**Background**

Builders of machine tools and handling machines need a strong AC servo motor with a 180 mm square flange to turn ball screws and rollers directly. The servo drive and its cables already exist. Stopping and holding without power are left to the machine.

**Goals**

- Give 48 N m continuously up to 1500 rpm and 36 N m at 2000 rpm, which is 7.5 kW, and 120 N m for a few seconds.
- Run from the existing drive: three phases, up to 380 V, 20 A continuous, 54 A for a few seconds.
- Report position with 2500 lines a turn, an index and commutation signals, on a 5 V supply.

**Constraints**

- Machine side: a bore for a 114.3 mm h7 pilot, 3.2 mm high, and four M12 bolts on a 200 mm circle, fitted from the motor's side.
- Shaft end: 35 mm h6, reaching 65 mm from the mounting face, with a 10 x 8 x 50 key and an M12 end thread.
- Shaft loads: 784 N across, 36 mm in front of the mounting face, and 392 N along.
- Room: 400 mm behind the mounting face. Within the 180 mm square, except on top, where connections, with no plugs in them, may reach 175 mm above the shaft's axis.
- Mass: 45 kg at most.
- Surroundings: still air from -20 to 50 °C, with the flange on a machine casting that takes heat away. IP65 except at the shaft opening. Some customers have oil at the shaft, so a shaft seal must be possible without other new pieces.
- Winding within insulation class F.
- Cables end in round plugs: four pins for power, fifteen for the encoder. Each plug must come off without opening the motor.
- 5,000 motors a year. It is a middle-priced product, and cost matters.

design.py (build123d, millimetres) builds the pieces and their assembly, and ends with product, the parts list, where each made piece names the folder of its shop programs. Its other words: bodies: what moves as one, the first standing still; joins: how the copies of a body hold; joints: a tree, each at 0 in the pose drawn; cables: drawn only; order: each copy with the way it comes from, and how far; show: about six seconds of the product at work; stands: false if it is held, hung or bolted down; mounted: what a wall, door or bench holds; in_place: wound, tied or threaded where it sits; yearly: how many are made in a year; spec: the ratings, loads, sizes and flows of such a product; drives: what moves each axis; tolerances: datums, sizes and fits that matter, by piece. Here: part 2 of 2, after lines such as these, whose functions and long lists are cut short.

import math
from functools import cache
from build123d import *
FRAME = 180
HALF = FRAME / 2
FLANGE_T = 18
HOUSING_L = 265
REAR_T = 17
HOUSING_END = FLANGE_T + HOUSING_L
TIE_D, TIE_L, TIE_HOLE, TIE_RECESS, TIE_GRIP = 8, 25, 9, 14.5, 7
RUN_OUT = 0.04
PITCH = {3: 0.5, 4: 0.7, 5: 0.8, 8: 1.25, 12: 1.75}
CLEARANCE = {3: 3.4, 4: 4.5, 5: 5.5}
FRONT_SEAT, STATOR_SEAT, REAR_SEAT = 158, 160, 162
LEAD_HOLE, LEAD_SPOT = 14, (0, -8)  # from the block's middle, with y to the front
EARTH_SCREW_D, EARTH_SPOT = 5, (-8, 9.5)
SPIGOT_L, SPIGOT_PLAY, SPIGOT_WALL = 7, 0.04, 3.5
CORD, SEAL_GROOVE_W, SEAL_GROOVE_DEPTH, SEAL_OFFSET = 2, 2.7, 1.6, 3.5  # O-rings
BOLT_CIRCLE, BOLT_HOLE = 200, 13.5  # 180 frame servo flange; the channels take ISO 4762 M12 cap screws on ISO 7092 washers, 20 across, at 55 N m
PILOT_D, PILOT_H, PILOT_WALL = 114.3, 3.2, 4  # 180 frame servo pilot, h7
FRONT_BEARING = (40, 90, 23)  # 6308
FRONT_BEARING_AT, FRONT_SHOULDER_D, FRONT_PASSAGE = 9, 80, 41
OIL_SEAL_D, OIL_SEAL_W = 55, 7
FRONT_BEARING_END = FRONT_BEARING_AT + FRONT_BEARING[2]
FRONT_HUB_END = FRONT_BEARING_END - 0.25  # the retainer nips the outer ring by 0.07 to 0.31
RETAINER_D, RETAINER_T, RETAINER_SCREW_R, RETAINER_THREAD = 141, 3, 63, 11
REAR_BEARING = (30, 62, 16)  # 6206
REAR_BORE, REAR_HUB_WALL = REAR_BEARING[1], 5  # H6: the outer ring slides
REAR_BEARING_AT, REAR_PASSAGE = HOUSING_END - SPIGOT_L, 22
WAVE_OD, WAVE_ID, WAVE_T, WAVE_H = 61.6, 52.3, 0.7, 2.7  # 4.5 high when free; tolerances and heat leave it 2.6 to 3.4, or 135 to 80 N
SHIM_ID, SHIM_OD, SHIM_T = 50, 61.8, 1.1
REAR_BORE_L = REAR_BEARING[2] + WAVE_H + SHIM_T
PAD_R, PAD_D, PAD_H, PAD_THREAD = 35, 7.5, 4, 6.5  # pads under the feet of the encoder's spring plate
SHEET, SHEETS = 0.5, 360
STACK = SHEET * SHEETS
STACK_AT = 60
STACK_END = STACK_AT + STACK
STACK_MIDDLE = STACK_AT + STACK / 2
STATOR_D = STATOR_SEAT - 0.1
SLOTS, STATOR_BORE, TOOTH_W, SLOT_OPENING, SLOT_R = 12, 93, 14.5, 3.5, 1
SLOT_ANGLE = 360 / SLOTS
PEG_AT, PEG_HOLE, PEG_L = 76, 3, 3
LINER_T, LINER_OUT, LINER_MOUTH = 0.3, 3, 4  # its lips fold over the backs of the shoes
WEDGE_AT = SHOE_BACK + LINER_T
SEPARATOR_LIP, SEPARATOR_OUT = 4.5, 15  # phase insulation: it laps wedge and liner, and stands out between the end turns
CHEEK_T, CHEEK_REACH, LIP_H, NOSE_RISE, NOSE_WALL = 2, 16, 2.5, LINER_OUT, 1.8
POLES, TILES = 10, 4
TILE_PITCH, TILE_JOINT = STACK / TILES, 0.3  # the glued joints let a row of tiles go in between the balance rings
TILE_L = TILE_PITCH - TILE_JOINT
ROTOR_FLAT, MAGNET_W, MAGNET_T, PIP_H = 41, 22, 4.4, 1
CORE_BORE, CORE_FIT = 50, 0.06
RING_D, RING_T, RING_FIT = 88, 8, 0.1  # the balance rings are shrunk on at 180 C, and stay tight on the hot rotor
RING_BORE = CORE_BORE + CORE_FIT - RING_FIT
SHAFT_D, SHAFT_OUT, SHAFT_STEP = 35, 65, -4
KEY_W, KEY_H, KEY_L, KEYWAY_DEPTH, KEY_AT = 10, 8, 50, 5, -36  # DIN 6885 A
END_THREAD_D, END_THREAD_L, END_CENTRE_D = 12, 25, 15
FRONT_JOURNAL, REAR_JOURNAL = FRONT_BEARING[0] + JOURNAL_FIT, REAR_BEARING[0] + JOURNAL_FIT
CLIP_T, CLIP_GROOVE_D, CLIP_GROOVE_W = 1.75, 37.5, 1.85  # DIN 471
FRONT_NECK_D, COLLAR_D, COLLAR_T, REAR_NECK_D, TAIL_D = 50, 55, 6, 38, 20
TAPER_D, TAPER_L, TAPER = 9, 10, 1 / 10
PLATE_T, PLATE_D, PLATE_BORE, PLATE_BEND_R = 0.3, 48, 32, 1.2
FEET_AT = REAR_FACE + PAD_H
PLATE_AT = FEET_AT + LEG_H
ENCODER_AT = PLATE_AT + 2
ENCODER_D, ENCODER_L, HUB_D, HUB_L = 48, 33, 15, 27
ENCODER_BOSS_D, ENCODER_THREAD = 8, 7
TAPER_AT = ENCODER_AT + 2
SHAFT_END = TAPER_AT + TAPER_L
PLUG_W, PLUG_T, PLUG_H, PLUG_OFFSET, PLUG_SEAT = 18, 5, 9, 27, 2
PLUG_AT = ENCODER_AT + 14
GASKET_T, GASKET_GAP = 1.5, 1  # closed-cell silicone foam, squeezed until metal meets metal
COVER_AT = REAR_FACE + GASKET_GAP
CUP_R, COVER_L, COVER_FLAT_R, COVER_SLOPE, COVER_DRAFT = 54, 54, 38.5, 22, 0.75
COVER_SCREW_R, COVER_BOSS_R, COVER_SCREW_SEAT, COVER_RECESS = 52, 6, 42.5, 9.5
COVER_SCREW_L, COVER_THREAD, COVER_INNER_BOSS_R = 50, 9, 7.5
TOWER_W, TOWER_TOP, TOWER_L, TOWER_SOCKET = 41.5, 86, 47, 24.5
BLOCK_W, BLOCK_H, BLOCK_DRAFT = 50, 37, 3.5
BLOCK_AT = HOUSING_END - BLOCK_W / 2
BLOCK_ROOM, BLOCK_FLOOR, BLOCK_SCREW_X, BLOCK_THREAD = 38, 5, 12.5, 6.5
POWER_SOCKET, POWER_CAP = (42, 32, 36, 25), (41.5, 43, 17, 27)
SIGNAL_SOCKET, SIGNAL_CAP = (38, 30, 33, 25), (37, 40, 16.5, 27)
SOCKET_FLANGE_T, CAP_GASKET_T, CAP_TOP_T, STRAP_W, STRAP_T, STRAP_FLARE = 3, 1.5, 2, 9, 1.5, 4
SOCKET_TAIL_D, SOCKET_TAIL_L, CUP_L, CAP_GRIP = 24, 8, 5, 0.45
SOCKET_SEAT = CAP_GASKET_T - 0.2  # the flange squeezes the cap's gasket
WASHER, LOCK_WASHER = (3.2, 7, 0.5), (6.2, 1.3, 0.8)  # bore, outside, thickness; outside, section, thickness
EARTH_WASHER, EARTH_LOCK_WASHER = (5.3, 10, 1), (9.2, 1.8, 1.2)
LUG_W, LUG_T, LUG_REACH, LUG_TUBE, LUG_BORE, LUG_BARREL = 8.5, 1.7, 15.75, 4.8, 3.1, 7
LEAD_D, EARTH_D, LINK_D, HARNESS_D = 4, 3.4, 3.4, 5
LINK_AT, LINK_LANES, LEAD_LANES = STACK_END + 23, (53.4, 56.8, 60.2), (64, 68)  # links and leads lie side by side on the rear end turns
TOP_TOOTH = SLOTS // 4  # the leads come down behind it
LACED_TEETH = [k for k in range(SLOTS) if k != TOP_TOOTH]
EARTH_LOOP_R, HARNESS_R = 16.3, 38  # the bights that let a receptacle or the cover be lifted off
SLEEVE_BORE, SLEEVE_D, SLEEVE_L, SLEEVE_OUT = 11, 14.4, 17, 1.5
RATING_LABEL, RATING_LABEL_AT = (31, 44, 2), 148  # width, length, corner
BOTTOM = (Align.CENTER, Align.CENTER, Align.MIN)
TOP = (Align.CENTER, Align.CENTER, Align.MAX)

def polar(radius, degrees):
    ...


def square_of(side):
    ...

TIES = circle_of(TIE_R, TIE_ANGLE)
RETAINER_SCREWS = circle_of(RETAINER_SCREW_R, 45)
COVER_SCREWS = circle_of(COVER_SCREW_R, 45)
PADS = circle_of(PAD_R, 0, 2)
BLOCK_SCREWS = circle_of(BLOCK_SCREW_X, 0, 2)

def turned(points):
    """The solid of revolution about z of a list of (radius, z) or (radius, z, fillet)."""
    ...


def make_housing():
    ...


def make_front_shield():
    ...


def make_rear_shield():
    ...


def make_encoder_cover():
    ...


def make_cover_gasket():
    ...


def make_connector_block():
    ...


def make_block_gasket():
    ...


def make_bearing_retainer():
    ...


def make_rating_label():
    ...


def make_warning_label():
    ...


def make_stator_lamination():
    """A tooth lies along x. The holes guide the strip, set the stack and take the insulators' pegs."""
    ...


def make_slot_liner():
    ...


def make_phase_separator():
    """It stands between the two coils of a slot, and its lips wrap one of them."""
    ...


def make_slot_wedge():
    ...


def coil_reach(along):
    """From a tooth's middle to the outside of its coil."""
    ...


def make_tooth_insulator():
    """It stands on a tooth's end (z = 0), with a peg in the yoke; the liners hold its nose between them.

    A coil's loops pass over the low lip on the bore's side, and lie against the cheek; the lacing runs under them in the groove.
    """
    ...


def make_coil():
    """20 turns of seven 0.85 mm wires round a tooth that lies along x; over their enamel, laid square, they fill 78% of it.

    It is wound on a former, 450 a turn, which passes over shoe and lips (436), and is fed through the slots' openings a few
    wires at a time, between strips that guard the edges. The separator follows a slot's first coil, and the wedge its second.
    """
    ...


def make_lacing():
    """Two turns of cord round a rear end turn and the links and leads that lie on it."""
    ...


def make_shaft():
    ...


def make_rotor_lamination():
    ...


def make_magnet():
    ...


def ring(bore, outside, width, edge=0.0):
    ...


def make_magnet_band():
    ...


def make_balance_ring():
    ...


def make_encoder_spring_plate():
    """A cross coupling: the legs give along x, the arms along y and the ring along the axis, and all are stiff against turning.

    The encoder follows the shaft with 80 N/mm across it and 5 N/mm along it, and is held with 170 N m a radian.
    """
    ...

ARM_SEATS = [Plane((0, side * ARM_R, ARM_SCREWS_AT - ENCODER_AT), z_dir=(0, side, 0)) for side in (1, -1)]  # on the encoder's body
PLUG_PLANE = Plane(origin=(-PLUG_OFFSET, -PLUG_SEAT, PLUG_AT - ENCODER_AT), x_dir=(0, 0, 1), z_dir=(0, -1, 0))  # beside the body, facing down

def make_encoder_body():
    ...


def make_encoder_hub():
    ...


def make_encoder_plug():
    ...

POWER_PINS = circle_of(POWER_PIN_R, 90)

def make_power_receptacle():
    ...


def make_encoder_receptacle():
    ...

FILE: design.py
def dust_cap(socket, sizes):
    """Gasket, strap and cap are one rubber moulding; z = 0 is the gasket's underside."""
    flange, screws, barrel, _ = socket
    body, rim, skirt, top = sizes
    edge, bow = -flange / 2, -flange / 2 - 5
    with BuildPart() as cap:
        with BuildSketch():
            RectangleRounded(flange + 1, flange + 1, 4)
            Circle(SOCKET_TAIL_D / 2 + 0.5, mode=Mode.SUBTRACT)
            with Locations(*square_of(screws)):
                Circle(CLEARANCE[3] / 2, mode=Mode.SUBTRACT)
        extrude(amount=CAP_GASKET_T)
        with BuildSketch(Plane.YZ):
            for inset, mode in ((0, Mode.ADD), (STRAP_T, Mode.SUBTRACT)):
                with Locations((bow + inset, inset)):
                    Rectangle(30, top - 2 * inset, align=(Align.MIN, Align.MIN), mode=mode)
            with Locations((edge + 2, 0)):
                Rectangle(60, 60, align=(Align.MIN, Align.CENTER), mode=Mode.SUBTRACT)
        strap = extrude(amount=STRAP_W, both=True, mode=Mode.PRIVATE)
        strap = strap.fillet(4.5, strap.edges().filter_by(Axis.X).group_by(Axis.Y)[0])
        strap = strap.fillet(4.5 - STRAP_T, strap.edges().filter_by(Axis.X).filter_by_position(Axis.Y, bow + STRAP_T - 0.01, bow + STRAP_T + 0.01))
        with BuildSketch(mode=Mode.PRIVATE) as plan:  # the strap flares into the rim
            Circle(rim / 2 - 0.2)
            Rectangle(STRAP_W, flange, align=(Align.CENTER, Align.MAX))
            fillet(plan.vertices().filter_by(lambda v: -rim / 2 < v.Y < -1), STRAP_FLARE)
        add(strap & extrude(plan.sketch, amount=top, mode=Mode.PRIVATE))
        with Locations((0, rim / 2, top - CAP_TOP_T)):
            Cylinder(5, CAP_TOP_T, align=BOTTOM)  # pull tab
        add(turned([(0, top), (body / 2 - 5, top), (body / 2 - 5, top - 0.6), (body / 2 - 3.5, top - 0.6), (body / 2 - 3.5, top), (rim / 2 - 0.5, top), (rim / 2, top - 0.5), (rim / 2, top - CAP_TOP_T),
                    (body / 2, top - CAP_TOP_T), (body / 2, top - skirt), (barrel / 2 - CAP_GRIP, top - skirt), (barrel / 2 - CAP_GRIP, top - CAP_TOP_T), (0, top - CAP_TOP_T)]))
    return cap.part


def make_power_dust_cap():
    return dust_cap(POWER_SOCKET, POWER_CAP)


def make_encoder_dust_cap():
    return dust_cap(SIGNAL_SOCKET, SIGNAL_CAP)


def make_earth_lug():
    crimp = LUG_REACH - LUG_BARREL
    with BuildPart() as lug:
        with BuildSketch():
            Circle(LUG_W / 2)
            with Locations((LUG_W / 4, 0)):
                Rectangle(LUG_W / 2 + 0.2, LUG_W)
            Circle(EARTH_WASHER[0] / 2, mode=Mode.SUBTRACT)
        extrude(amount=LUG_T)
        with BuildSketch(Plane.YZ.offset(LUG_W / 2)):
            with Locations((0, LUG_T / 2)):
                RectangleRounded(LUG_W, LUG_T, 0.2 * LUG_T)
        with BuildSketch(Plane.YZ.offset(crimp)):
            with Locations((0, LUG_TUBE / 2)):
                RectangleRounded(LUG_TUBE, LUG_TUBE, LUG_TUBE / 2 - 0.02)
        loft()
        with Locations(Plane.YZ.offset(crimp) * Pos(0, LUG_TUBE / 2)):
            Cylinder(LUG_TUBE / 2, LUG_BARREL, align=BOTTOM)
            Cylinder(LUG_BORE / 2, LUG_BARREL, align=BOTTOM, mode=Mode.SUBTRACT)
        with Locations((crimp + 1.3, 0, LUG_TUBE)):
            Cylinder(0.8, LUG_TUBE, mode=Mode.SUBTRACT)  # to see that the wire is home
    return lug.part


# ---------------------------------------------------------------- standard parts

def cap_screw(d, length):
    """ISO 4762."""
    head, key = {4: (7, 3), 5: (8.5, 4), 8: (13, 6)}[d]
    with BuildPart() as screw:
        add(turned([(0, -length), (d / 2 - 0.5, -length), (d / 2, 0.5 - length), (d / 2, 0), (head / 2, 0), (head / 2, 0.9 * d), (head / 2 - 0.1 * d, d), (0, d)]))
        with BuildSketch(Plane.XY.offset(d)):
            RegularPolygon(key / 2, 6, major_radius=False)
        extrude(amount=-0.55 * d, mode=Mode.SUBTRACT)
    return screw.part


def button_screw(d, length):
    """ISO 7380."""
    head, rim, crown, height, key = {5: (9.5, 0.4, 3.8, 2.75, 3)}[d]
    with BuildPart() as screw:
        with BuildSketch(Plane.XZ):
            with BuildLine():
                Polyline((crown / 2, height), (0, height), (0, -length), (d / 2 - 0.5, -length), (d / 2, 0.5 - length), (d / 2, 0), (head / 2, 0), (head / 2, rim))
                RadiusArc((head / 2, rim), (crown / 2, height), -d)
            make_face()
        revolve(axis=Axis.Z)
        with BuildSketch(Plane.XY.offset(height)):
            RegularPolygon(key / 2, 6, major_radius=False)
        extrude(amount=-0.6 * height, mode=Mode.SUBTRACT)
    return screw.part


def pan_screw(d, length):
    """ISO 7045."""
    head, height = {3: (5.6, 2.4), 4: (8, 3.1)}[d]
    with BuildPart() as screw:
        Cylinder(head / 2, height, align=BOTTOM)
        fillet(screw.edges().group_by(Axis.Z)[-1], 0.55 * height)
        Cylinder(d / 2, length, align=TOP)
        chamfer(screw.edges().group_by(Axis.Z)[0], 0.12 * d)
        with BuildSketch(Plane.XY.offset(height)):
            Rectangle(d, 0.22 * d)
            Rectangle(0.22 * d, d)
        extrude(amount=-0.6 * height, mode=Mode.SUBTRACT)
    return screw.part


def bearing_rings(sizes):
    """Inner ring with its row of balls, and outer ring with its raceway and seals."""
    bore, outside, width = sizes
    parting, pitch_r, ball_r = bore + 0.32 * (outside - bore), (bore + outside) / 4, 0.15 * (outside - bore)
    with BuildPart() as inner:
        add(ring(bore, parting, width, 0.6))
        with Locations((0, 0, width / 2)):
            Torus(pitch_r, ball_r)
    with BuildPart() as outer:
        add(ring(parting + 0.06, outside, width, 0.6))
        with Locations((0, 0, width / 2)):
            Torus(pitch_r, ball_r + 0.03, mode=Mode.SUBTRACT)
    return inner.part, outer.part


def o_ring(seat_d):
    with BuildPart() as seal:
        Torus((seat_d - CORD) / 2, CORD / 2)
    return seal.part


def make_wave_washer():
    def wave(radius):
        rise = (WAVE_H - WAVE_T) / 2
        return Edge.make_spline([(*polar(radius, a), rise + rise * math.cos(math.radians(3 * a))) for a in range(0, 360, 10)], periodic=True)

    with BuildPart() as washer:
        extrude(Face.make_surface_from_curves(wave(WAVE_ID / 2), wave(WAVE_OD / 2)), amount=WAVE_T, dir=(0, 0, 1))
    return washer.part


def make_circlip():
    inner, lug, band, gap, wide = CLIP_GROOVE_D / 2, 6, 4.4, 5.6, 5
    with BuildPart() as clip:
        with BuildSketch():
            with Locations((0, 0.2 * band)):
                Circle(inner + 0.8 * band)
            Rectangle(gap + 2 * wide, inner + lug, align=(Align.CENTER, Align.MAX))
            Circle(inner + lug, mode=Mode.INTERSECT)
            Circle(inner, mode=Mode.SUBTRACT)
            Rectangle(gap, inner + 2 * lug, align=(Align.CENTER, Align.MAX), mode=Mode.SUBTRACT)
            with Locations((-(gap + wide) / 2, -inner - 2.8), ((gap + wide) / 2, -inner - 2.8)):
                Circle(1.25, mode=Mode.SUBTRACT)  # for the pliers
        extrude(amount=CLIP_T)
    return clip.part


def make_key():
    with BuildPart() as key:
        with BuildSketch():
            SlotOverall(KEY_L, KEY_W)
        extrude(amount=KEY_H)
        chamfer(key.edges().group_by(Axis.Z)[0] + key.edges().group_by(Axis.Z)[-1], 0.5)
    return key.part


def split_washer(outside, section, thickness):
    """DIN 127 B, pressed flat."""
    with BuildPart() as washer:
        add(ring(outside - 2 * section, outside, thickness))
        with Locations(Location((outside / 2, 0, thickness / 2), (30, 0, 0))):
            Box(outside / 2, 0.12 * section + 0.1, 4 * thickness, mode=Mode.SUBTRACT)
    return washer.part


# ---------------------------------------------------------------- places

def station(s, turn=0, spot=(0, 0)):
    """On the motor's axis, or at a spot beside it, with z to the rear."""
    return Location((0, -s, HALF), (90, 0, 0)) * Rot(0, 0, turn) * Pos(*spot)


def point(s, radius=0, degrees=0):
    x, z = polar(radius, degrees)
    return [x, -s, HALF + z]


FLIP = Rot(180, 0, 0)
TEETH = [SLOT_ANGLE * k for k in range(SLOTS)]
GAPS = [angle + SLOT_ANGLE / 2 for angle in TEETH]
BLOCK_BASE = Location((0, -BLOCK_AT, FRAME))
BLOCK_TOP = BLOCK_BASE * Pos(0, 0, BLOCK_H)
TOWER = Location((0, -COVER_AT - TOWER_SOCKET, HALF + TOWER_TOP))
EARTH = BLOCK_BASE * Pos(*EARTH_SPOT, BLOCK_FLOOR)  # the floor is bare metal here
SLEEVE_END = HALF + REAR_SEAT / 2 - SLEEVE_OUT
SOCKET_SCREWS = [seat * Pos(x, y, SOCKET_SEAT + SOCKET_FLANGE_T) for seat, sizes in ((BLOCK_TOP, POWER_SOCKET), (TOWER, SIGNAL_SOCKET)) for x, y in square_of(sizes[1])]
PLATE_SCREWS = [seat * Pos(0, 0, PLATE_T) for seat in [station(FEET_AT, spot=spot) for spot in PADS] + [station(ENCODER_AT) * arm.location for arm in ARM_SEATS]]

if __name__ == "__main__":
    stator_lamination, rotor_lamination, magnet, balance_ring = make_stator_lamination(), make_rotor_lamination(), make_magnet(), make_balance_ring()
    liner, separator, wedge, insulator, coil, lacing = make_slot_liner(), make_phase_separator(), make_slot_wedge(), make_tooth_insulator(), make_coil(), make_lacing()
    front_inner, front_outer = bearing_rings(FRONT_BEARING)
    rear_inner, rear_outer = bearing_rings(REAR_BEARING)
    shield_screw, retainer_screw, cover_screw, block_screw = cap_screw(TIE_D, TIE_L), button_screw(5, 12), pan_screw(4, COVER_SCREW_L), cap_screw(4, 12)
    socket_screw, plate_screw, washer, lock_washer = pan_screw(3, 10), pan_screw(3, 6), ring(*WASHER), split_washer(*LOCK_WASHER)
    assembly = Compound(children=[
        station(FLANGE_T) * make_housing(),  # Housing-1
        station(0) * make_front_shield(),  # Front shield-1
        station(HOUSING_END) * make_rear_shield(),  # Rear shield-1
        station(COVER_AT) * make_encoder_cover(),  # Encoder cover-1
        station(COVER_AT - GASKET_T) * make_cover_gasket(),  # Cover gasket-1
        BLOCK_BASE * make_connector_block(),  # Connector block-1
        BLOCK_BASE * Pos(0, 0, GASKET_GAP - GASKET_T) * make_block_gasket(),  # Block gasket-1
        BLOCK_BASE * Pos(*LEAD_SPOT, SLEEVE_END - FRAME) * ring(SLEEVE_BORE, SLEEVE_D, SLEEVE_L),  # Lead sleeve-1
        station(FLANGE_T + SEAL_OFFSET) * o_ring(FRONT_SEAT),  # Front O-ring-1
        station(HOUSING_END - SEAL_OFFSET) * o_ring(REAR_SEAT),  # Rear O-ring-1
        *[station(STACK_AT + k * SHEET) * stator_lamination for k in range(SHEETS)],  # Stator lamination
        *[station(STACK_AT - LINER_OUT, angle) * liner for angle in GAPS],  # Slot liner
        *[station(STACK_AT - SEPARATOR_OUT, angle) * separator for angle in GAPS],  # Phase separator
        *[station(STACK_MIDDLE, angle, (WEDGE_AT, 0)) * Rot(0, 90, 0) * wedge for angle in GAPS],  # Slot wedge
        *[station(STACK_AT, angle) * FLIP * insulator for angle in TEETH],  # Tooth insulator
        *[station(STACK_END, angle) * insulator for angle in TEETH],  # Tooth insulator
        *[station(STACK_MIDDLE, angle) * coil for angle in TEETH],  # Stator coil
        *[station(STACK_END, TEETH[k]) * lacing for k in LACED_TEETH],  # Lacing cord
        station(0) * make_shaft(),  # Shaft-1
        Location((0, -KEY_AT, HALF + SHAFT_D / 2 - KEYWAY_DEPTH), (0, 0, 90)) * make_key(),  # Key-1
        *[station(STACK_AT + k * SHEET) * rotor_lamination for k in range(SHEETS)],  # Rotor lamination
        *[station(STACK_AT + TILE_JOINT / 2 + row * TILE_PITCH, 360 * k / POLES) * magnet for row in range(TILES) for k in range(POLES)],  # Rotor magnet
        station(STACK_AT) * make_magnet_band(),  # Rotor band-1
        *[station(s) * balance_ring for s in (STACK_AT - RING_T, STACK_END)],  # Balance ring
        station(FRONT_BEARING_AT) * front_inner,  # Front bearing inner ring-1
        station(FRONT_BEARING_AT) * front_outer,  # Front bearing outer ring-1
        station(FRONT_BEARING_AT - CLIP_T) * make_circlip(),  # Circlip-1
        station(FRONT_BEARING_END) * make_bearing_retainer(),  # Bearing retainer-1
        station(REAR_BEARING_AT) * rear_inner,  # Rear bearing inner ring-1
        station(REAR_BEARING_AT) * rear_outer,  # Rear bearing outer ring-1
        station(REAR_BEARING_AT + REAR_BEARING[2] / 2) * o_ring(REAR_BORE + 2 * CORD),  # Bearing O-ring-1
        station(REAR_BEARING_AT + REAR_BEARING[2]) * make_wave_washer(),  # Wave washer-1
        station(REAR_BEARING_AT + REAR_BORE_L - SHIM_T) * ring(SHIM_ID, SHIM_OD, SHIM_T),  # Shim-1
        station(PLATE_AT) * make_encoder_spring_plate(),  # Encoder spring plate-1
        station(ENCODER_AT) * make_encoder_body(),  # Encoder body-1
        station(ENCODER_AT) * make_encoder_hub(),  # Encoder hub-1
        station(ENCODER_AT) * PLUG_PLANE.location * make_encoder_plug(),  # Encoder plug-1
        station(ENCODER_AT + HUB_L) * cap_screw(4, 25),  # Encoder screw, thread lock-1
        BLOCK_TOP * make_power_dust_cap(),  # Power dust cap-1
        BLOCK_TOP * Pos(0, 0, SOCKET_SEAT) * make_power_receptacle(),  # Power receptacle-1
        TOWER * make_encoder_dust_cap(),  # Encoder dust cap-1
        TOWER * Pos(0, 0, SOCKET_SEAT) * make_encoder_receptacle(),  # Encoder receptacle-1
        EARTH * make_earth_lug(),  # Earth lug-1
        EARTH * Pos(0, 0, LUG_T) * ring(*EARTH_WASHER),  # Earth washer-1
        EARTH * Pos(0, 0, LUG_T + EARTH_WASHER[2]) * split_washer(*EARTH_LOCK_WASHER),  # Earth lock washer-1
        EARTH * Pos(0, 0, LUG_T + EARTH_WASHER[2] + EARTH_LOCK_WASHER[2]) * cap_screw(EARTH_SCREW_D, 16),  # Earth screw-1
        *[station(FLANGE_T - TIE_GRIP, spot=spot) * FLIP * shield_screw for spot in TIES],  # Shield screw, thread lock
        *[station(HOUSING_END + TIE_GRIP, spot=spot) * shield_screw for spot in TIES],  # Shield screw, thread lock
        *[station(FRONT_BEARING_END + RETAINER_T, spot=spot) * retainer_screw for spot in RETAINER_SCREWS],  # Retainer screw, thread lock
        *[station(COVER_AT + COVER_SCREW_SEAT, spot=spot) * cover_screw for spot in COVER_SCREWS],  # Cover screw
        *[BLOCK_BASE * Pos(x, y, BLOCK_FLOOR) * block_screw for x, y in BLOCK_SCREWS],  # Block screw, thread lock
        *[seat * Pos(0, 0, WASHER[2]) * plate_screw for seat in PLATE_SCREWS],  # Plate screw, thread lock
        *[seat * washer for seat in SOCKET_SCREWS + PLATE_SCREWS],  # Washer
        *[seat * Pos(0, 0, WASHER[2]) * lock_washer for seat in SOCKET_SCREWS],  # Lock washer
        *[seat * Pos(0, 0, WASHER[2] + LOCK_WASHER[2]) * socket_screw for seat in SOCKET_SCREWS],  # Receptacle screw, thread lock
        Location((0, -RATING_LABEL_AT, FRAME)) * make_rating_label(),  # Rating label-1
        station(COVER_AT + COVER_L) * make_warning_label(),  # Warning label-1
    ])


def copies(name, count, first=1):
    return [f"{name}-{k}" for k in range(first, first + count)]


def made(name, material, finish, **more):
    return {name: {"folder": name.lower().replace(" ", "_"), "material": material, "finish": finish, **more}}


def bought(name, what, material=None, finish=None, grams=None, **more):
    given = {"bought": what, "material": material, "finish": finish, "grams": grams, **more}
    return {name: {key: value for key, value in given.items() if value is not None}}


FRONT, REAR, UP, DOWN = [0, 1, 0], [0, -1, 0], [0, 0, 1], [0, 0, -1]
STATOR_CORE, ROTOR_CORE = copies("Stator lamination", SHEETS), copies("Rotor lamination", SHEETS)
LINERS, WEDGES, COILS = copies("Slot liner", SLOTS), copies("Slot wedge", SLOTS), copies("Stator coil", SLOTS)
SEPARATORS, LACINGS = copies("Phase separator", SLOTS), copies("Lacing cord", len(LACED_TEETH))
INSULATORS, MAGNETS = copies("Tooth insulator", 2 * SLOTS), copies("Rotor magnet", POLES * TILES)
ENCODER = "optical incremental encoder 48 mm, 2500 lines, index and UVW tracks for 10 poles, 5 V line driver, taper hub 9 mm 1:10, for up to 120 C"


def fit(d, z, size, ra=1.6, zone=RUN_OUT):
    """A round fit that runs true to its piece's datums."""
    return {"at": [d / 2, 0, z], "size": size, "position": zone, "ra": ra}


def size(d, z, limits):
    """A diameter that is a datum, or is free to lie off the axis."""
    return {"at": [d / 2, 0, z], "size": limits}


def length(radius, z, limit=0.05):
    """A face that sets the bearings' preload or the encoder's place."""
    return {"at": [radius, 0, z], "place": limit}


def drawing(first_datum, second_datum, *seats):
    return {"general": "ISO 2768-mK", "datums": [first_datum, second_datum], "features": list(seats)}


def put(names, way, travel):
    return {"put": names if isinstance(names, list) else [names], "from": way, "travel": travel}


def outward(degrees):
    x, z = polar(1, degrees)
    return [x, 0, z]


def cable(d, colour, *way):
    return {"d": d, "finish": f"{colour} rubber", "through": [["frame", at, heading] for at, heading in way]}


def round_the_end(s, radius, degrees, turning, rise=0):
    """A point behind the coils and a heading round the axis; rise leans it to the rear."""
    x, z = polar(turning, degrees + 90)
    return point(s, radius, degrees), [x, -rise, z]


def coil_end(tooth, radius, turning, rise):
    return round_the_end(STACK_END + NOSE_RISE - LINER_T + coil_reach(radius), radius, SLOT_ANGLE * tooth, turning, rise)


def run_to(first, last, radius):
    """Along a lane, past the teeth between two, and down to the last one's coil."""
    turning = 1 if last > first else -1
    return [*[round_the_end(LINK_AT, radius, SLOT_ANGLE * k, turning) for k in range(first + turning, last, turning)], coil_end(last, radius, turning, -0.1)]


def coil_link(first, last, lane):
    """A coil's sleeved tail that runs to another coil."""
    radius = LINK_LANES[lane]
    return cable(LINK_D, "#e8e0c0", coil_end(first, radius, 1 if last > first else -1, 0.1), *run_to(first, last, radius))


def in_block(x, y, height):
    return [x, y - BLOCK_AT, FRAME + height]


def cup(pin):
    return in_block(*POWER_PINS[pin], BLOCK_H + SOCKET_SEAT - SOCKET_TAIL_L - CUP_L)


def phase_lead(colour, pin, tooth, lane):
    """From its solder cup down through the sleeve, then under the lacing to the first coil of its phase."""
    x, y, _ = Vector(LEAD_SPOT) + Vector(*polar(2.4, 30 + 120 * pin))
    return cable(LEAD_D, colour, (cup(pin), DOWN), (in_block(x, y, BLOCK_FLOOR - 1), DOWN), (in_block(x, y, SLEEVE_END - FRAME + 3), DOWN), *run_to(TOP_TOOTH, tooth, LEAD_LANES[lane]))


def earth_lead():
    """From the lug once round the phase leads, rising to its solder cup."""
    lug = in_block(EARTH_SPOT[0] + LUG_REACH, EARTH_SPOT[1], BLOCK_FLOOR + LUG_TUBE / 2)
    loop = [(in_block(*polar(EARTH_LOOP_R, angle), height), [*polar(1, angle - lean), rise]) for angle, height, lean, rise in ((22, 9, 72, 0.4), (-70, 12.5, 90, -0.2), (-143, 14.5, 102, 0.5))]
    return cable(EARTH_D, "green", (lug, [1, 0, 0]), *loop, (cup(0), [1, 0, 0.2]))


def encoder_harness():
    """From the receptacle down the tower and round the encoder to its plug."""
    s = COVER_AT + TOWER_SOCKET
    cups = point(s, TOWER_TOP + SOCKET_SEAT - SOCKET_TAIL_L - CUP_L, 90)
    loop = [round_the_end(s, HARNESS_R, angle, -1) for angle in (55, 0, -45, -90)]
    return cable(HARNESS_D, "black", (cups, DOWN), (point(s, 60, 90), DOWN), *loop, ([-PLUG_OFFSET, -PLUG_AT, HALF - PLUG_SEAT - PLUG_H], UP))


def socket_steps(name, first):
    return [put(f"{name} dust cap-1", UP, 10), put(f"{name} receptacle-1", UP, 45),
            *[put(copies(piece, 4, first), UP, 35) for piece in ("Washer", "Lock washer", "Receptacle screw, thread lock")]]


def stacked(core):
    return [{"put": core[:1]}, *[put(sheet, REAR, 2) for sheet in core[1:]]]


stator_steps = [
    *stacked(STATOR_CORE),
    put(LINERS, REAR, STACK + 10),
    put(INSULATORS[:SLOTS], FRONT, 10),
    put(INSULATORS[SLOTS:], REAR, 10),
    {"put": COILS[::2], "in_place": "wound"},
    put(SEPARATORS, REAR, STACK + 40),
    {"put": COILS[1::2], "in_place": "wound"},
    put(WEDGES, REAR, STACK + 30),
]
rotor_steps = [
    {"put": ["Shaft-1"]},
    put("Balance ring-1", REAR, SHAFT_END - STACK_AT + RING_T + 2),
    {"group": "rotor core", "steps": stacked(ROTOR_CORE)},
    put("@rotor core", REAR, SHAFT_END - STACK_AT + 2),
    put("Balance ring-2", REAR, SHAFT_END - STACK_END + 2),
    *[put(tile, outward(360 * k / POLES), 10) for k, tile in enumerate(MAGNETS)],
    {"put": ["Rotor band-1"], "in_place": "wound"},
    put(["Rear bearing inner ring-1", "Rear bearing outer ring-1"], REAR, 50),
    put("Bearing retainer-1", FRONT, 110),
    put(["Front bearing inner ring-1", "Front bearing outer ring-1"], FRONT, 110),
    put("Circlip-1", FRONT, 80),
    {"group": "front shield", "steps": [{"put": ["Front shield-1"]}, put("Front O-ring-1", REAR, 15)]},
    put("@front shield", FRONT, 110),
    put(copies("Retainer screw, thread lock", 4), REAR, 15),
]

product = {
    "name": "AC servo motor, 180 mm flange",
    "yearly": 5000,
    "pieces": {
        **made("Housing", "aluminium 6063-T6", "black paint"),
        **made("Front shield", "aluminium A380", "black paint"),
        **made("Rear shield", "aluminium A380", "black paint"),
        **made("Encoder cover", "aluminium A380", "black paint"),
        **made("Connector block", "aluminium A380", "black paint"),
        **made("Cover gasket", "foam", "black rubber"),
        **made("Block gasket", "foam", "black rubber"),
        **made("Stator lamination", "electrical steel M400-50A", "steel"),  # both cores' strip comes coated with bonding varnish
        **made("Slot liner", "PET", "#e6dfc4 plastic", flexible=True),  # class F: the film is faced with aramid paper
        **made("Phase separator", "PET", "#e6dfc4 plastic", flexible=True),  # class F: faced like the liner
        **made("Slot wedge", "PET", "#d8c790 plastic"),  # class F: faced like the liner
        **made("Tooth insulator", "PPS-GF40", "#e3d6b0 plastic"),
        **made("Shaft", "steel C45", "bright steel"),
        **made("Rotor lamination", "electrical steel M400-50A", "steel"),
        **made("Balance ring", "aluminium 6061-T6", "aluminium"),
        **made("Bearing retainer", "steel DC01", "zinc steel"),
        **made("Encoder spring plate", "stainless spring steel 301", "stainless steel", flexible=True),
        **made("Rating label", "PET", "white plastic"),
        **made("Warning label", "PET", "white plastic"),
        **bought("Stator coil", "enamelled copper winding wire 0.85 mm, grade 2, class F, 63 m", "copper", "copper", 326),  # the wire is bought; the maker winds and varnishes it
        **bought("Lacing cord", "glass-fibre lacing cord 1 mm, class F, 0.2 m", "glass fibre cord", "white plastic", 0.2),
        **bought("Rotor magnet", f"neodymium magnet N38SH, loaf tile {TILE_L:g} x {MAGNET_W} x {MAGNET_T}, nickel-plated", "neodymium", "nickel", 29),
        **bought("Rotor band", "glass banding tape with epoxy, 0.13 x 20, three layers", "glass fibre tape", "#ddd5a8 plastic", 38),  # the tape is bought; the maker winds and cures it
        **bought("Key", "parallel key DIN6885 A 10 x 8 x 50, steel C45", "steel C45", "bright steel", 30),
        **bought("Front bearing inner ring", "ball bearing 6308-2RS C3, 40 x 90 x 23, seals and grease for 150 C", "bearing steel 100Cr6", "bright steel", 200),
        **bought("Front bearing outer ring", "ball bearing 6308-2RS C3, 40 x 90 x 23, seals and grease for 150 C", "bearing steel 100Cr6", "bright steel", 435),
        **bought("Rear bearing inner ring", "ball bearing 6206-2RS C3, 30 x 62 x 16, seals and grease for 150 C", "bearing steel 100Cr6", "bright steel", 65),
        **bought("Rear bearing outer ring", "ball bearing 6206-2RS C3, 30 x 62 x 16, seals and grease for 150 C", "bearing steel 100Cr6", "bright steel", 135),
        **bought("Circlip", "shaft circlip DIN 471 40 x 1.75, groove 37.5 x 1.85", "spring steel", "blackened spring steel", 6, flexible=True),
        **bought("Wave washer", "wave spring washer for bearing 6206, 61.6 x 52.3 x 0.7, free height 4.5, 120 N at 2.8", "spring steel", "bright steel", 4.6),
        **bought("Shim", "shim ring 50 x 62 x 1.1, steel, DIN 988", "steel", "bright steel", 9),
        **bought("Front O-ring", "ORING 154x2", "rubber FKM"),
        **bought("Rear O-ring", "ORING 158x2", "rubber FKM"),
        **bought("Bearing O-ring", "ORING 62x2", "rubber FKM"),
        **bought("Encoder body", ENCODER, "aluminium", "dark grey plastic", 130,
                 threads=[{"male": False, "d": 3, "pitch": PITCH[3], "from": list(seat.origin), "to": list(seat.offset(-ENCODER_THREAD).origin)} for seat in ARM_SEATS]),
        **bought("Encoder hub", ENCODER, "stainless steel 303", "bright steel", 30),
        **bought("Encoder plug", "keyed crimp plug, 16 pins, 2 mm pitch, 50 V 2 A, 125 C", "PBT-GF30", "white plastic", 1),
        **bought("Power receptacle", "circular flange receptacle size 32, 4 pins of 4.5 mm, 500 V 60 A, IP65", "zinc", "black paint", 75),
        **bought("Encoder receptacle", "circular flange receptacle size 28, 15 pins, 250 V 5 A, IP65", "zinc", "black paint", 55),
        **bought("Power dust cap", "rubber dust cap with strap and flange gasket, size 32", "silicone", "#34363a rubber", 14),
        **bought("Encoder dust cap", "rubber dust cap with strap and flange gasket, size 28", "rubber NBR", "#34363a rubber", 11),
        **bought("Lead sleeve", "silicone insulating sleeve, bore 11, wall 1.7, 17 long, 180 C", "silicone", "white rubber", 1.4),
        **bought("Earth lug", "bare ring terminal 4 mm2, M5", "copper, tinned", "tin", 1.5),
        **bought("Earth washer", "ISO7089 M5"),
        **bought("Earth lock washer", "spring lock washer M5, DIN 127 B, 5.1 x 9.2 x 1.2", "zinc steel", "zinc steel", 0.38),
        **bought("Shield screw, thread lock", "ISO4762 M8x25", finish="blackened steel"),
        **bought("Retainer screw, thread lock", "ISO7380 M5x12"),  # the low heads clear the front end turns, however the stator is turned
        **bought("Encoder screw, thread lock", "ISO4762 M4x25"),
        **bought("Block screw, thread lock", "ISO4762 M4x12"),
        **bought("Earth screw", "ISO4762 M5x16", finish="zinc steel"),
        **bought("Cover screw", "long pan head screw with cross recess, DIN 7985, 4 x 50", "zinc steel", "zinc steel", 4.9, threads=[{"male": True, "d": 4, "pitch": PITCH[4], "from": [0, 0, 0], "to": [0, 0, -COVER_SCREW_L]}]),  # its long grip keeps it tight
        **bought("Receptacle screw, thread lock", "ISO7045 M3x10", finish="zinc steel"),  # the lock also seals these through holes
        **bought("Plate screw, thread lock", "ISO7045 M3x6"),
        **bought("Washer", "ISO7089 M3", finish="zinc steel"),
        **bought("Lock washer", "spring lock washer M3, DIN 127 B, 3.1 x 6.2 x 0.8", "zinc steel", "zinc steel", 0.11),
    },
    "bodies": {
        "frame": ["Housing-1"],
        "rotor": ["Shaft-1", "Key-1", *ROTOR_CORE, *MAGNETS, "Rotor band-1", *copies("Balance ring", 2), "Front bearing inner ring-1", "Rear bearing inner ring-1", "Circlip-1", "Encoder hub-1", "Encoder screw, thread lock-1"],
    },

    "joins": [
        *[[sheet, following, "glue"] for core in (STATOR_CORE, ROTOR_CORE) for sheet, following in zip(core, core[1:])],  # bonding varnish, baked under pressure
        *[[STATOR_CORE[end], "Housing-1", "glue"] for end in (0, -1)],
        *[[ROTOR_CORE[end], "Shaft-1", "press"] for end in (0, -1)],
        *[[piece, "Shaft-1", "press"] for piece in (*copies("Balance ring", 2), "Front bearing inner ring-1", "Rear bearing inner ring-1", "Key-1")],
        *[[tile, ROTOR_CORE[(2 * (k // POLES) + 1) * SHEETS // (2 * TILES)], "glue"] for k, tile in enumerate(MAGNETS)],
        *[[tile, "Rotor band-1", "glue"] for tile in MAGNETS],
        *[[coil, piece, "glue"] for coil, *pieces in zip(COILS, LINERS, SEPARATORS, INSULATORS[:SLOTS], INSULATORS[SLOTS:]) for piece in pieces],  # the stator's varnish
        *[[liner, wedge, "glue"] for liner, wedge in zip(LINERS, WEDGES)],
        *[[cord, COILS[k], "tie"] for cord, k in zip(LACINGS, LACED_TEETH)],
        ["Encoder plug-1", "Encoder body-1", "press"],  # its contacts' grip and its latch
        ["Lead sleeve-1", "Housing-1", "press"],
        ["Rating label-1", "Housing-1", "glue"],
        ["Warning label-1", "Encoder cover-1", "glue"],
    ],
    "joints": [{"name": "shaft", "type": "hinge", "on": "frame", "moves": "rotor", "at": point(0), "axis": FRONT}],
    # All twelve coils drive all forty magnets; 48 N m holds to 1500 rpm, and 36 N m at 2000 rpm
    "drives": [{"joint": "shaft", "by": ["Stator coil-1", "Rotor magnet-1"], "rated": 48, "peak": 120, "speed": 2000 * 6, "brake": False}],
    # Power: the external drive gives three phases, up to 380 V, 20 A lasting and 54 A for seconds, on the power receptacle
    # (1 earth, 2 V, 3 U, 4 W). Leads of 4 mm2 reach three strings of four coils, joined in a star: 2.58 N m per ampere,
    # 172 V per 1000 rpm cold. The two coils of a pair are wound in opposite senses, and so are the coils that face each other.
    # Signal: the drive gives 5 V, 0.2 A on the encoder receptacle (1 shield, 2 +5 V, 3 0 V) and reads A, B, Z on pins 4 to 9
    # and U, V, W on pins 10 to 15, all through the 15-core harness. There is no brake and no thermistor: fuses, the overload
    # trip and the stop circuit are the drive's. Links and leads are laced to the end turns, clear of the rotor.
    "cables": [
        phase_lead("red", 2, 8, 0),  # U
        coil_link(8, 7, 1), coil_link(7, 13, 2), coil_link(1, 2, 1),
        phase_lead("blue", 3, -2, 0),  # W
        coil_link(10, 9, 1), coil_link(9, 3, 1), coil_link(3, 4, 2),
        phase_lead("yellow", 1, 11, 1),  # V
        coil_link(11, 12, 1), coil_link(12, 6, 0), coil_link(6, 5, 2),
        coil_link(2, 4, 0), coil_link(4, 5, 2),  # star point
        earth_lead(),
        encoder_harness(),
    ],
    "order": [
        {"put": ["Housing-1"]},
        {"group": "stator", "steps": stator_steps},
        put("@stator", REAR, HOUSING_L),  # both at 130 C, the seat spread with epoxy: lowered to its shoulder, and cured, on a mandrel that centres its bore on the front seat
        # With both ends still open, the leads are drawn up through the sleeve, 35 further than they sit, and soldered to the
        # lifted receptacle; as that is lowered they are drawn back from the rear end, and laced down in full view.
        {"group": "block", "steps": [{"put": ["Connector block-1"]}, put("Block gasket-1", DOWN, 10)]},
        put("@block", UP, 20),
        put(copies("Block screw, thread lock", 2), UP, 50),
        put("Lead sleeve-1", UP, 50),
        *[put(piece, UP, 55) for piece in ("Earth lug-1", "Earth washer-1", "Earth lock washer-1", "Earth screw-1")],
        *socket_steps("Power", 1),
        {"put": LACINGS, "in_place": "tied"},
        {"group": "rotor", "steps": rotor_steps},
        put("@rotor", FRONT, SHAFT_END),
        put(copies("Shield screw, thread lock", 4), FRONT, 40),
        {"group": "rear shield", "steps": [{"put": ["Rear shield-1"]}, put("Rear O-ring-1", FRONT, 15), put("Shim-1", FRONT, 25), put("Wave washer-1", FRONT, 25), put("Bearing O-ring-1", FRONT, 15)]},
        put("@rear shield", REAR, 60),
        put(copies("Shield screw, thread lock", 4, 5), REAR, 40),
        put("Encoder spring plate-1", REAR, 25),
        put(copies("Washer", 2, 9), REAR, 30),
        put(copies("Plate screw, thread lock", 2), REAR, 30),
        put(["Encoder body-1", "Encoder hub-1"], REAR, 25),
        put("Encoder screw, thread lock-1", REAR, 35),
        *[put(piece, way, 10) for k, way in enumerate((UP, DOWN)) for piece in (f"Washer-{11 + k}", f"Plate screw, thread lock-{3 + k}")],  # last, so that the plate is left unstrained
        put("Cover gasket-1", REAR, 45),
        {"group": "cover", "steps": [{"put": ["Encoder cover-1"]}, *socket_steps("Encoder", 5)]},
        put("Encoder plug-1", DOWN, 10),
        put("@cover", REAR, 45),
        put(copies("Cover screw", 4), REAR, 70),
        put("Key-1", UP, 10),
        put("Rating label-1", UP, 10),
        put("Warning label-1", REAR, 10),
    ],
    "stands": False,  # at work it is bolted on by its flange; loose, it lies on its flat underside
    "mounted": ["Front shield-1"],
    "tolerances": {
        "Shaft": drawing([FRONT_JOURNAL / 2, 0, FRONT_BEARING_END - 5], [FRONT_NECK_D / 2 - 2, 0, FRONT_BEARING_END],
                         size(FRONT_JOURNAL, FRONT_BEARING_END - 5, "js5"), fit(SHAFT_D, KEY_AT, "h6", 0.8), fit(CORE_BORE + CORE_FIT, STACK_MIDDLE, "js6", 0.8),
                         fit(REAR_JOURNAL, REAR_BEARING_AT + 5, "js5", 0.8, 0.02), fit(TAPER_D, TAPER_AT - 1, "h6", 0.8, 0.02),  # the taper is ground with its large end
                         length(REAR_NECK_D / 2 - 2, REAR_BEARING_AT), length(TAPER_D / 2 - 1, SHAFT_END, 0.1), length(FRONT_JOURNAL / 2 - 0.5, FRONT_BEARING_AT - CLIP_GROOVE_W),
                         {"at": [0, SHAFT_D / 2 - 2, KEY_AT - KEY_L / 2], "size": "JS9"}),  # the keyway's width, at its round end
        "Front shield": drawing([HALF - 2, 0, FLANGE_T], [(FRONT_SEAT - SPIGOT_PLAY) / 2, 0, FLANGE_T + 1],
                                size(FRONT_SEAT - SPIGOT_PLAY, FLANGE_T + 1, "js6"), fit(PILOT_D, -PILOT_H / 2, "h7"), fit(FRONT_BEARING[1], FRONT_BEARING_END - 5, "JS6", zone=0.03),
                                fit(OIL_SEAL_D, 0, "H8", zone=0.1), length(FRONT_SHOULDER_D / 2 + 2, FRONT_BEARING_AT, 0.03), length(FRONT_BEARING[1] / 2 + 2, FRONT_HUB_END, 0.03)),
        "Rear shield": drawing([HALF - 2, 0, 0], [(REAR_SEAT - SPIGOT_PLAY) / 2, 0, -1],
                               size(REAR_SEAT - SPIGOT_PLAY, -1, "js6"), fit(REAR_BORE, -3, "H6", zone=0.03),
                               length(SHIM_ID / 2 + 2, REAR_BORE_L - SPIGOT_L), length(PAD_R + 2.5, REAR_T + PAD_H, 0.1)),
        "Housing": drawing([HALF - 2, 0, 0], [FRONT_SEAT / 2, 0, SPIGOT_L],
                           size(FRONT_SEAT, SPIGOT_L, "H7"), fit(STATOR_SEAT, HOUSING_L / 2, "H7"), fit(REAR_SEAT, HOUSING_L - SPIGOT_L, "H7", zone=0.05), length(HALF - 2, HOUSING_L)),
        "Balance ring": drawing([RING_D / 2 - 5, 0, 0], [RING_BORE / 2, 0, RING_T / 2], size(RING_BORE, RING_T / 2, "JS7")),
        "Stator lamination": drawing([PEG_AT - 5, 0, 0], [STATOR_D / 2, 0, SHEET / 2], size(STATOR_D, SHEET / 2, "js10"), fit(STATOR_BORE, SHEET / 2, "H8", 3.2)),
        "Rotor lamination": drawing([ROTOR_FLAT - 2, 0, 0], [CORE_BORE / 2, 0, SHEET / 2], size(CORE_BORE, SHEET / 2, "JS8")),
    },
    "spec": {
        "size": [FRAME, SHAFT_OUT + COVER_AT + COVER_L, None],
        "grams": 40000,
        "volts": 380, "watts": 7500, "rpm": 2000, "celsius": [-20, 50],  # watts at the shaft, with the flange on a machine that takes heat away
        "mates": [["Front shield-1", f"PCD {BOLT_CIRCLE}"], ["Shaft-1", f"M{END_THREAD_D}"]],
        "loads": [{"on": "Shaft-1", "newtons": 784, "way": DOWN, "at": point(KEY_AT)}, {"on": "Shaft-1", "newtons": 392, "way": REAR, "at": point(-SHAFT_OUT)}, {"joint": "shaft", "newton_metres": 120}],
    },
    "show": [{"move": {"shaft": 720}, "seconds": 2}, {"move": {"shaft": 630}, "seconds": 1}, {"move": {"shaft": 540}, "seconds": 1}, {"move": {"shaft": 0}, "seconds": 2}],
}
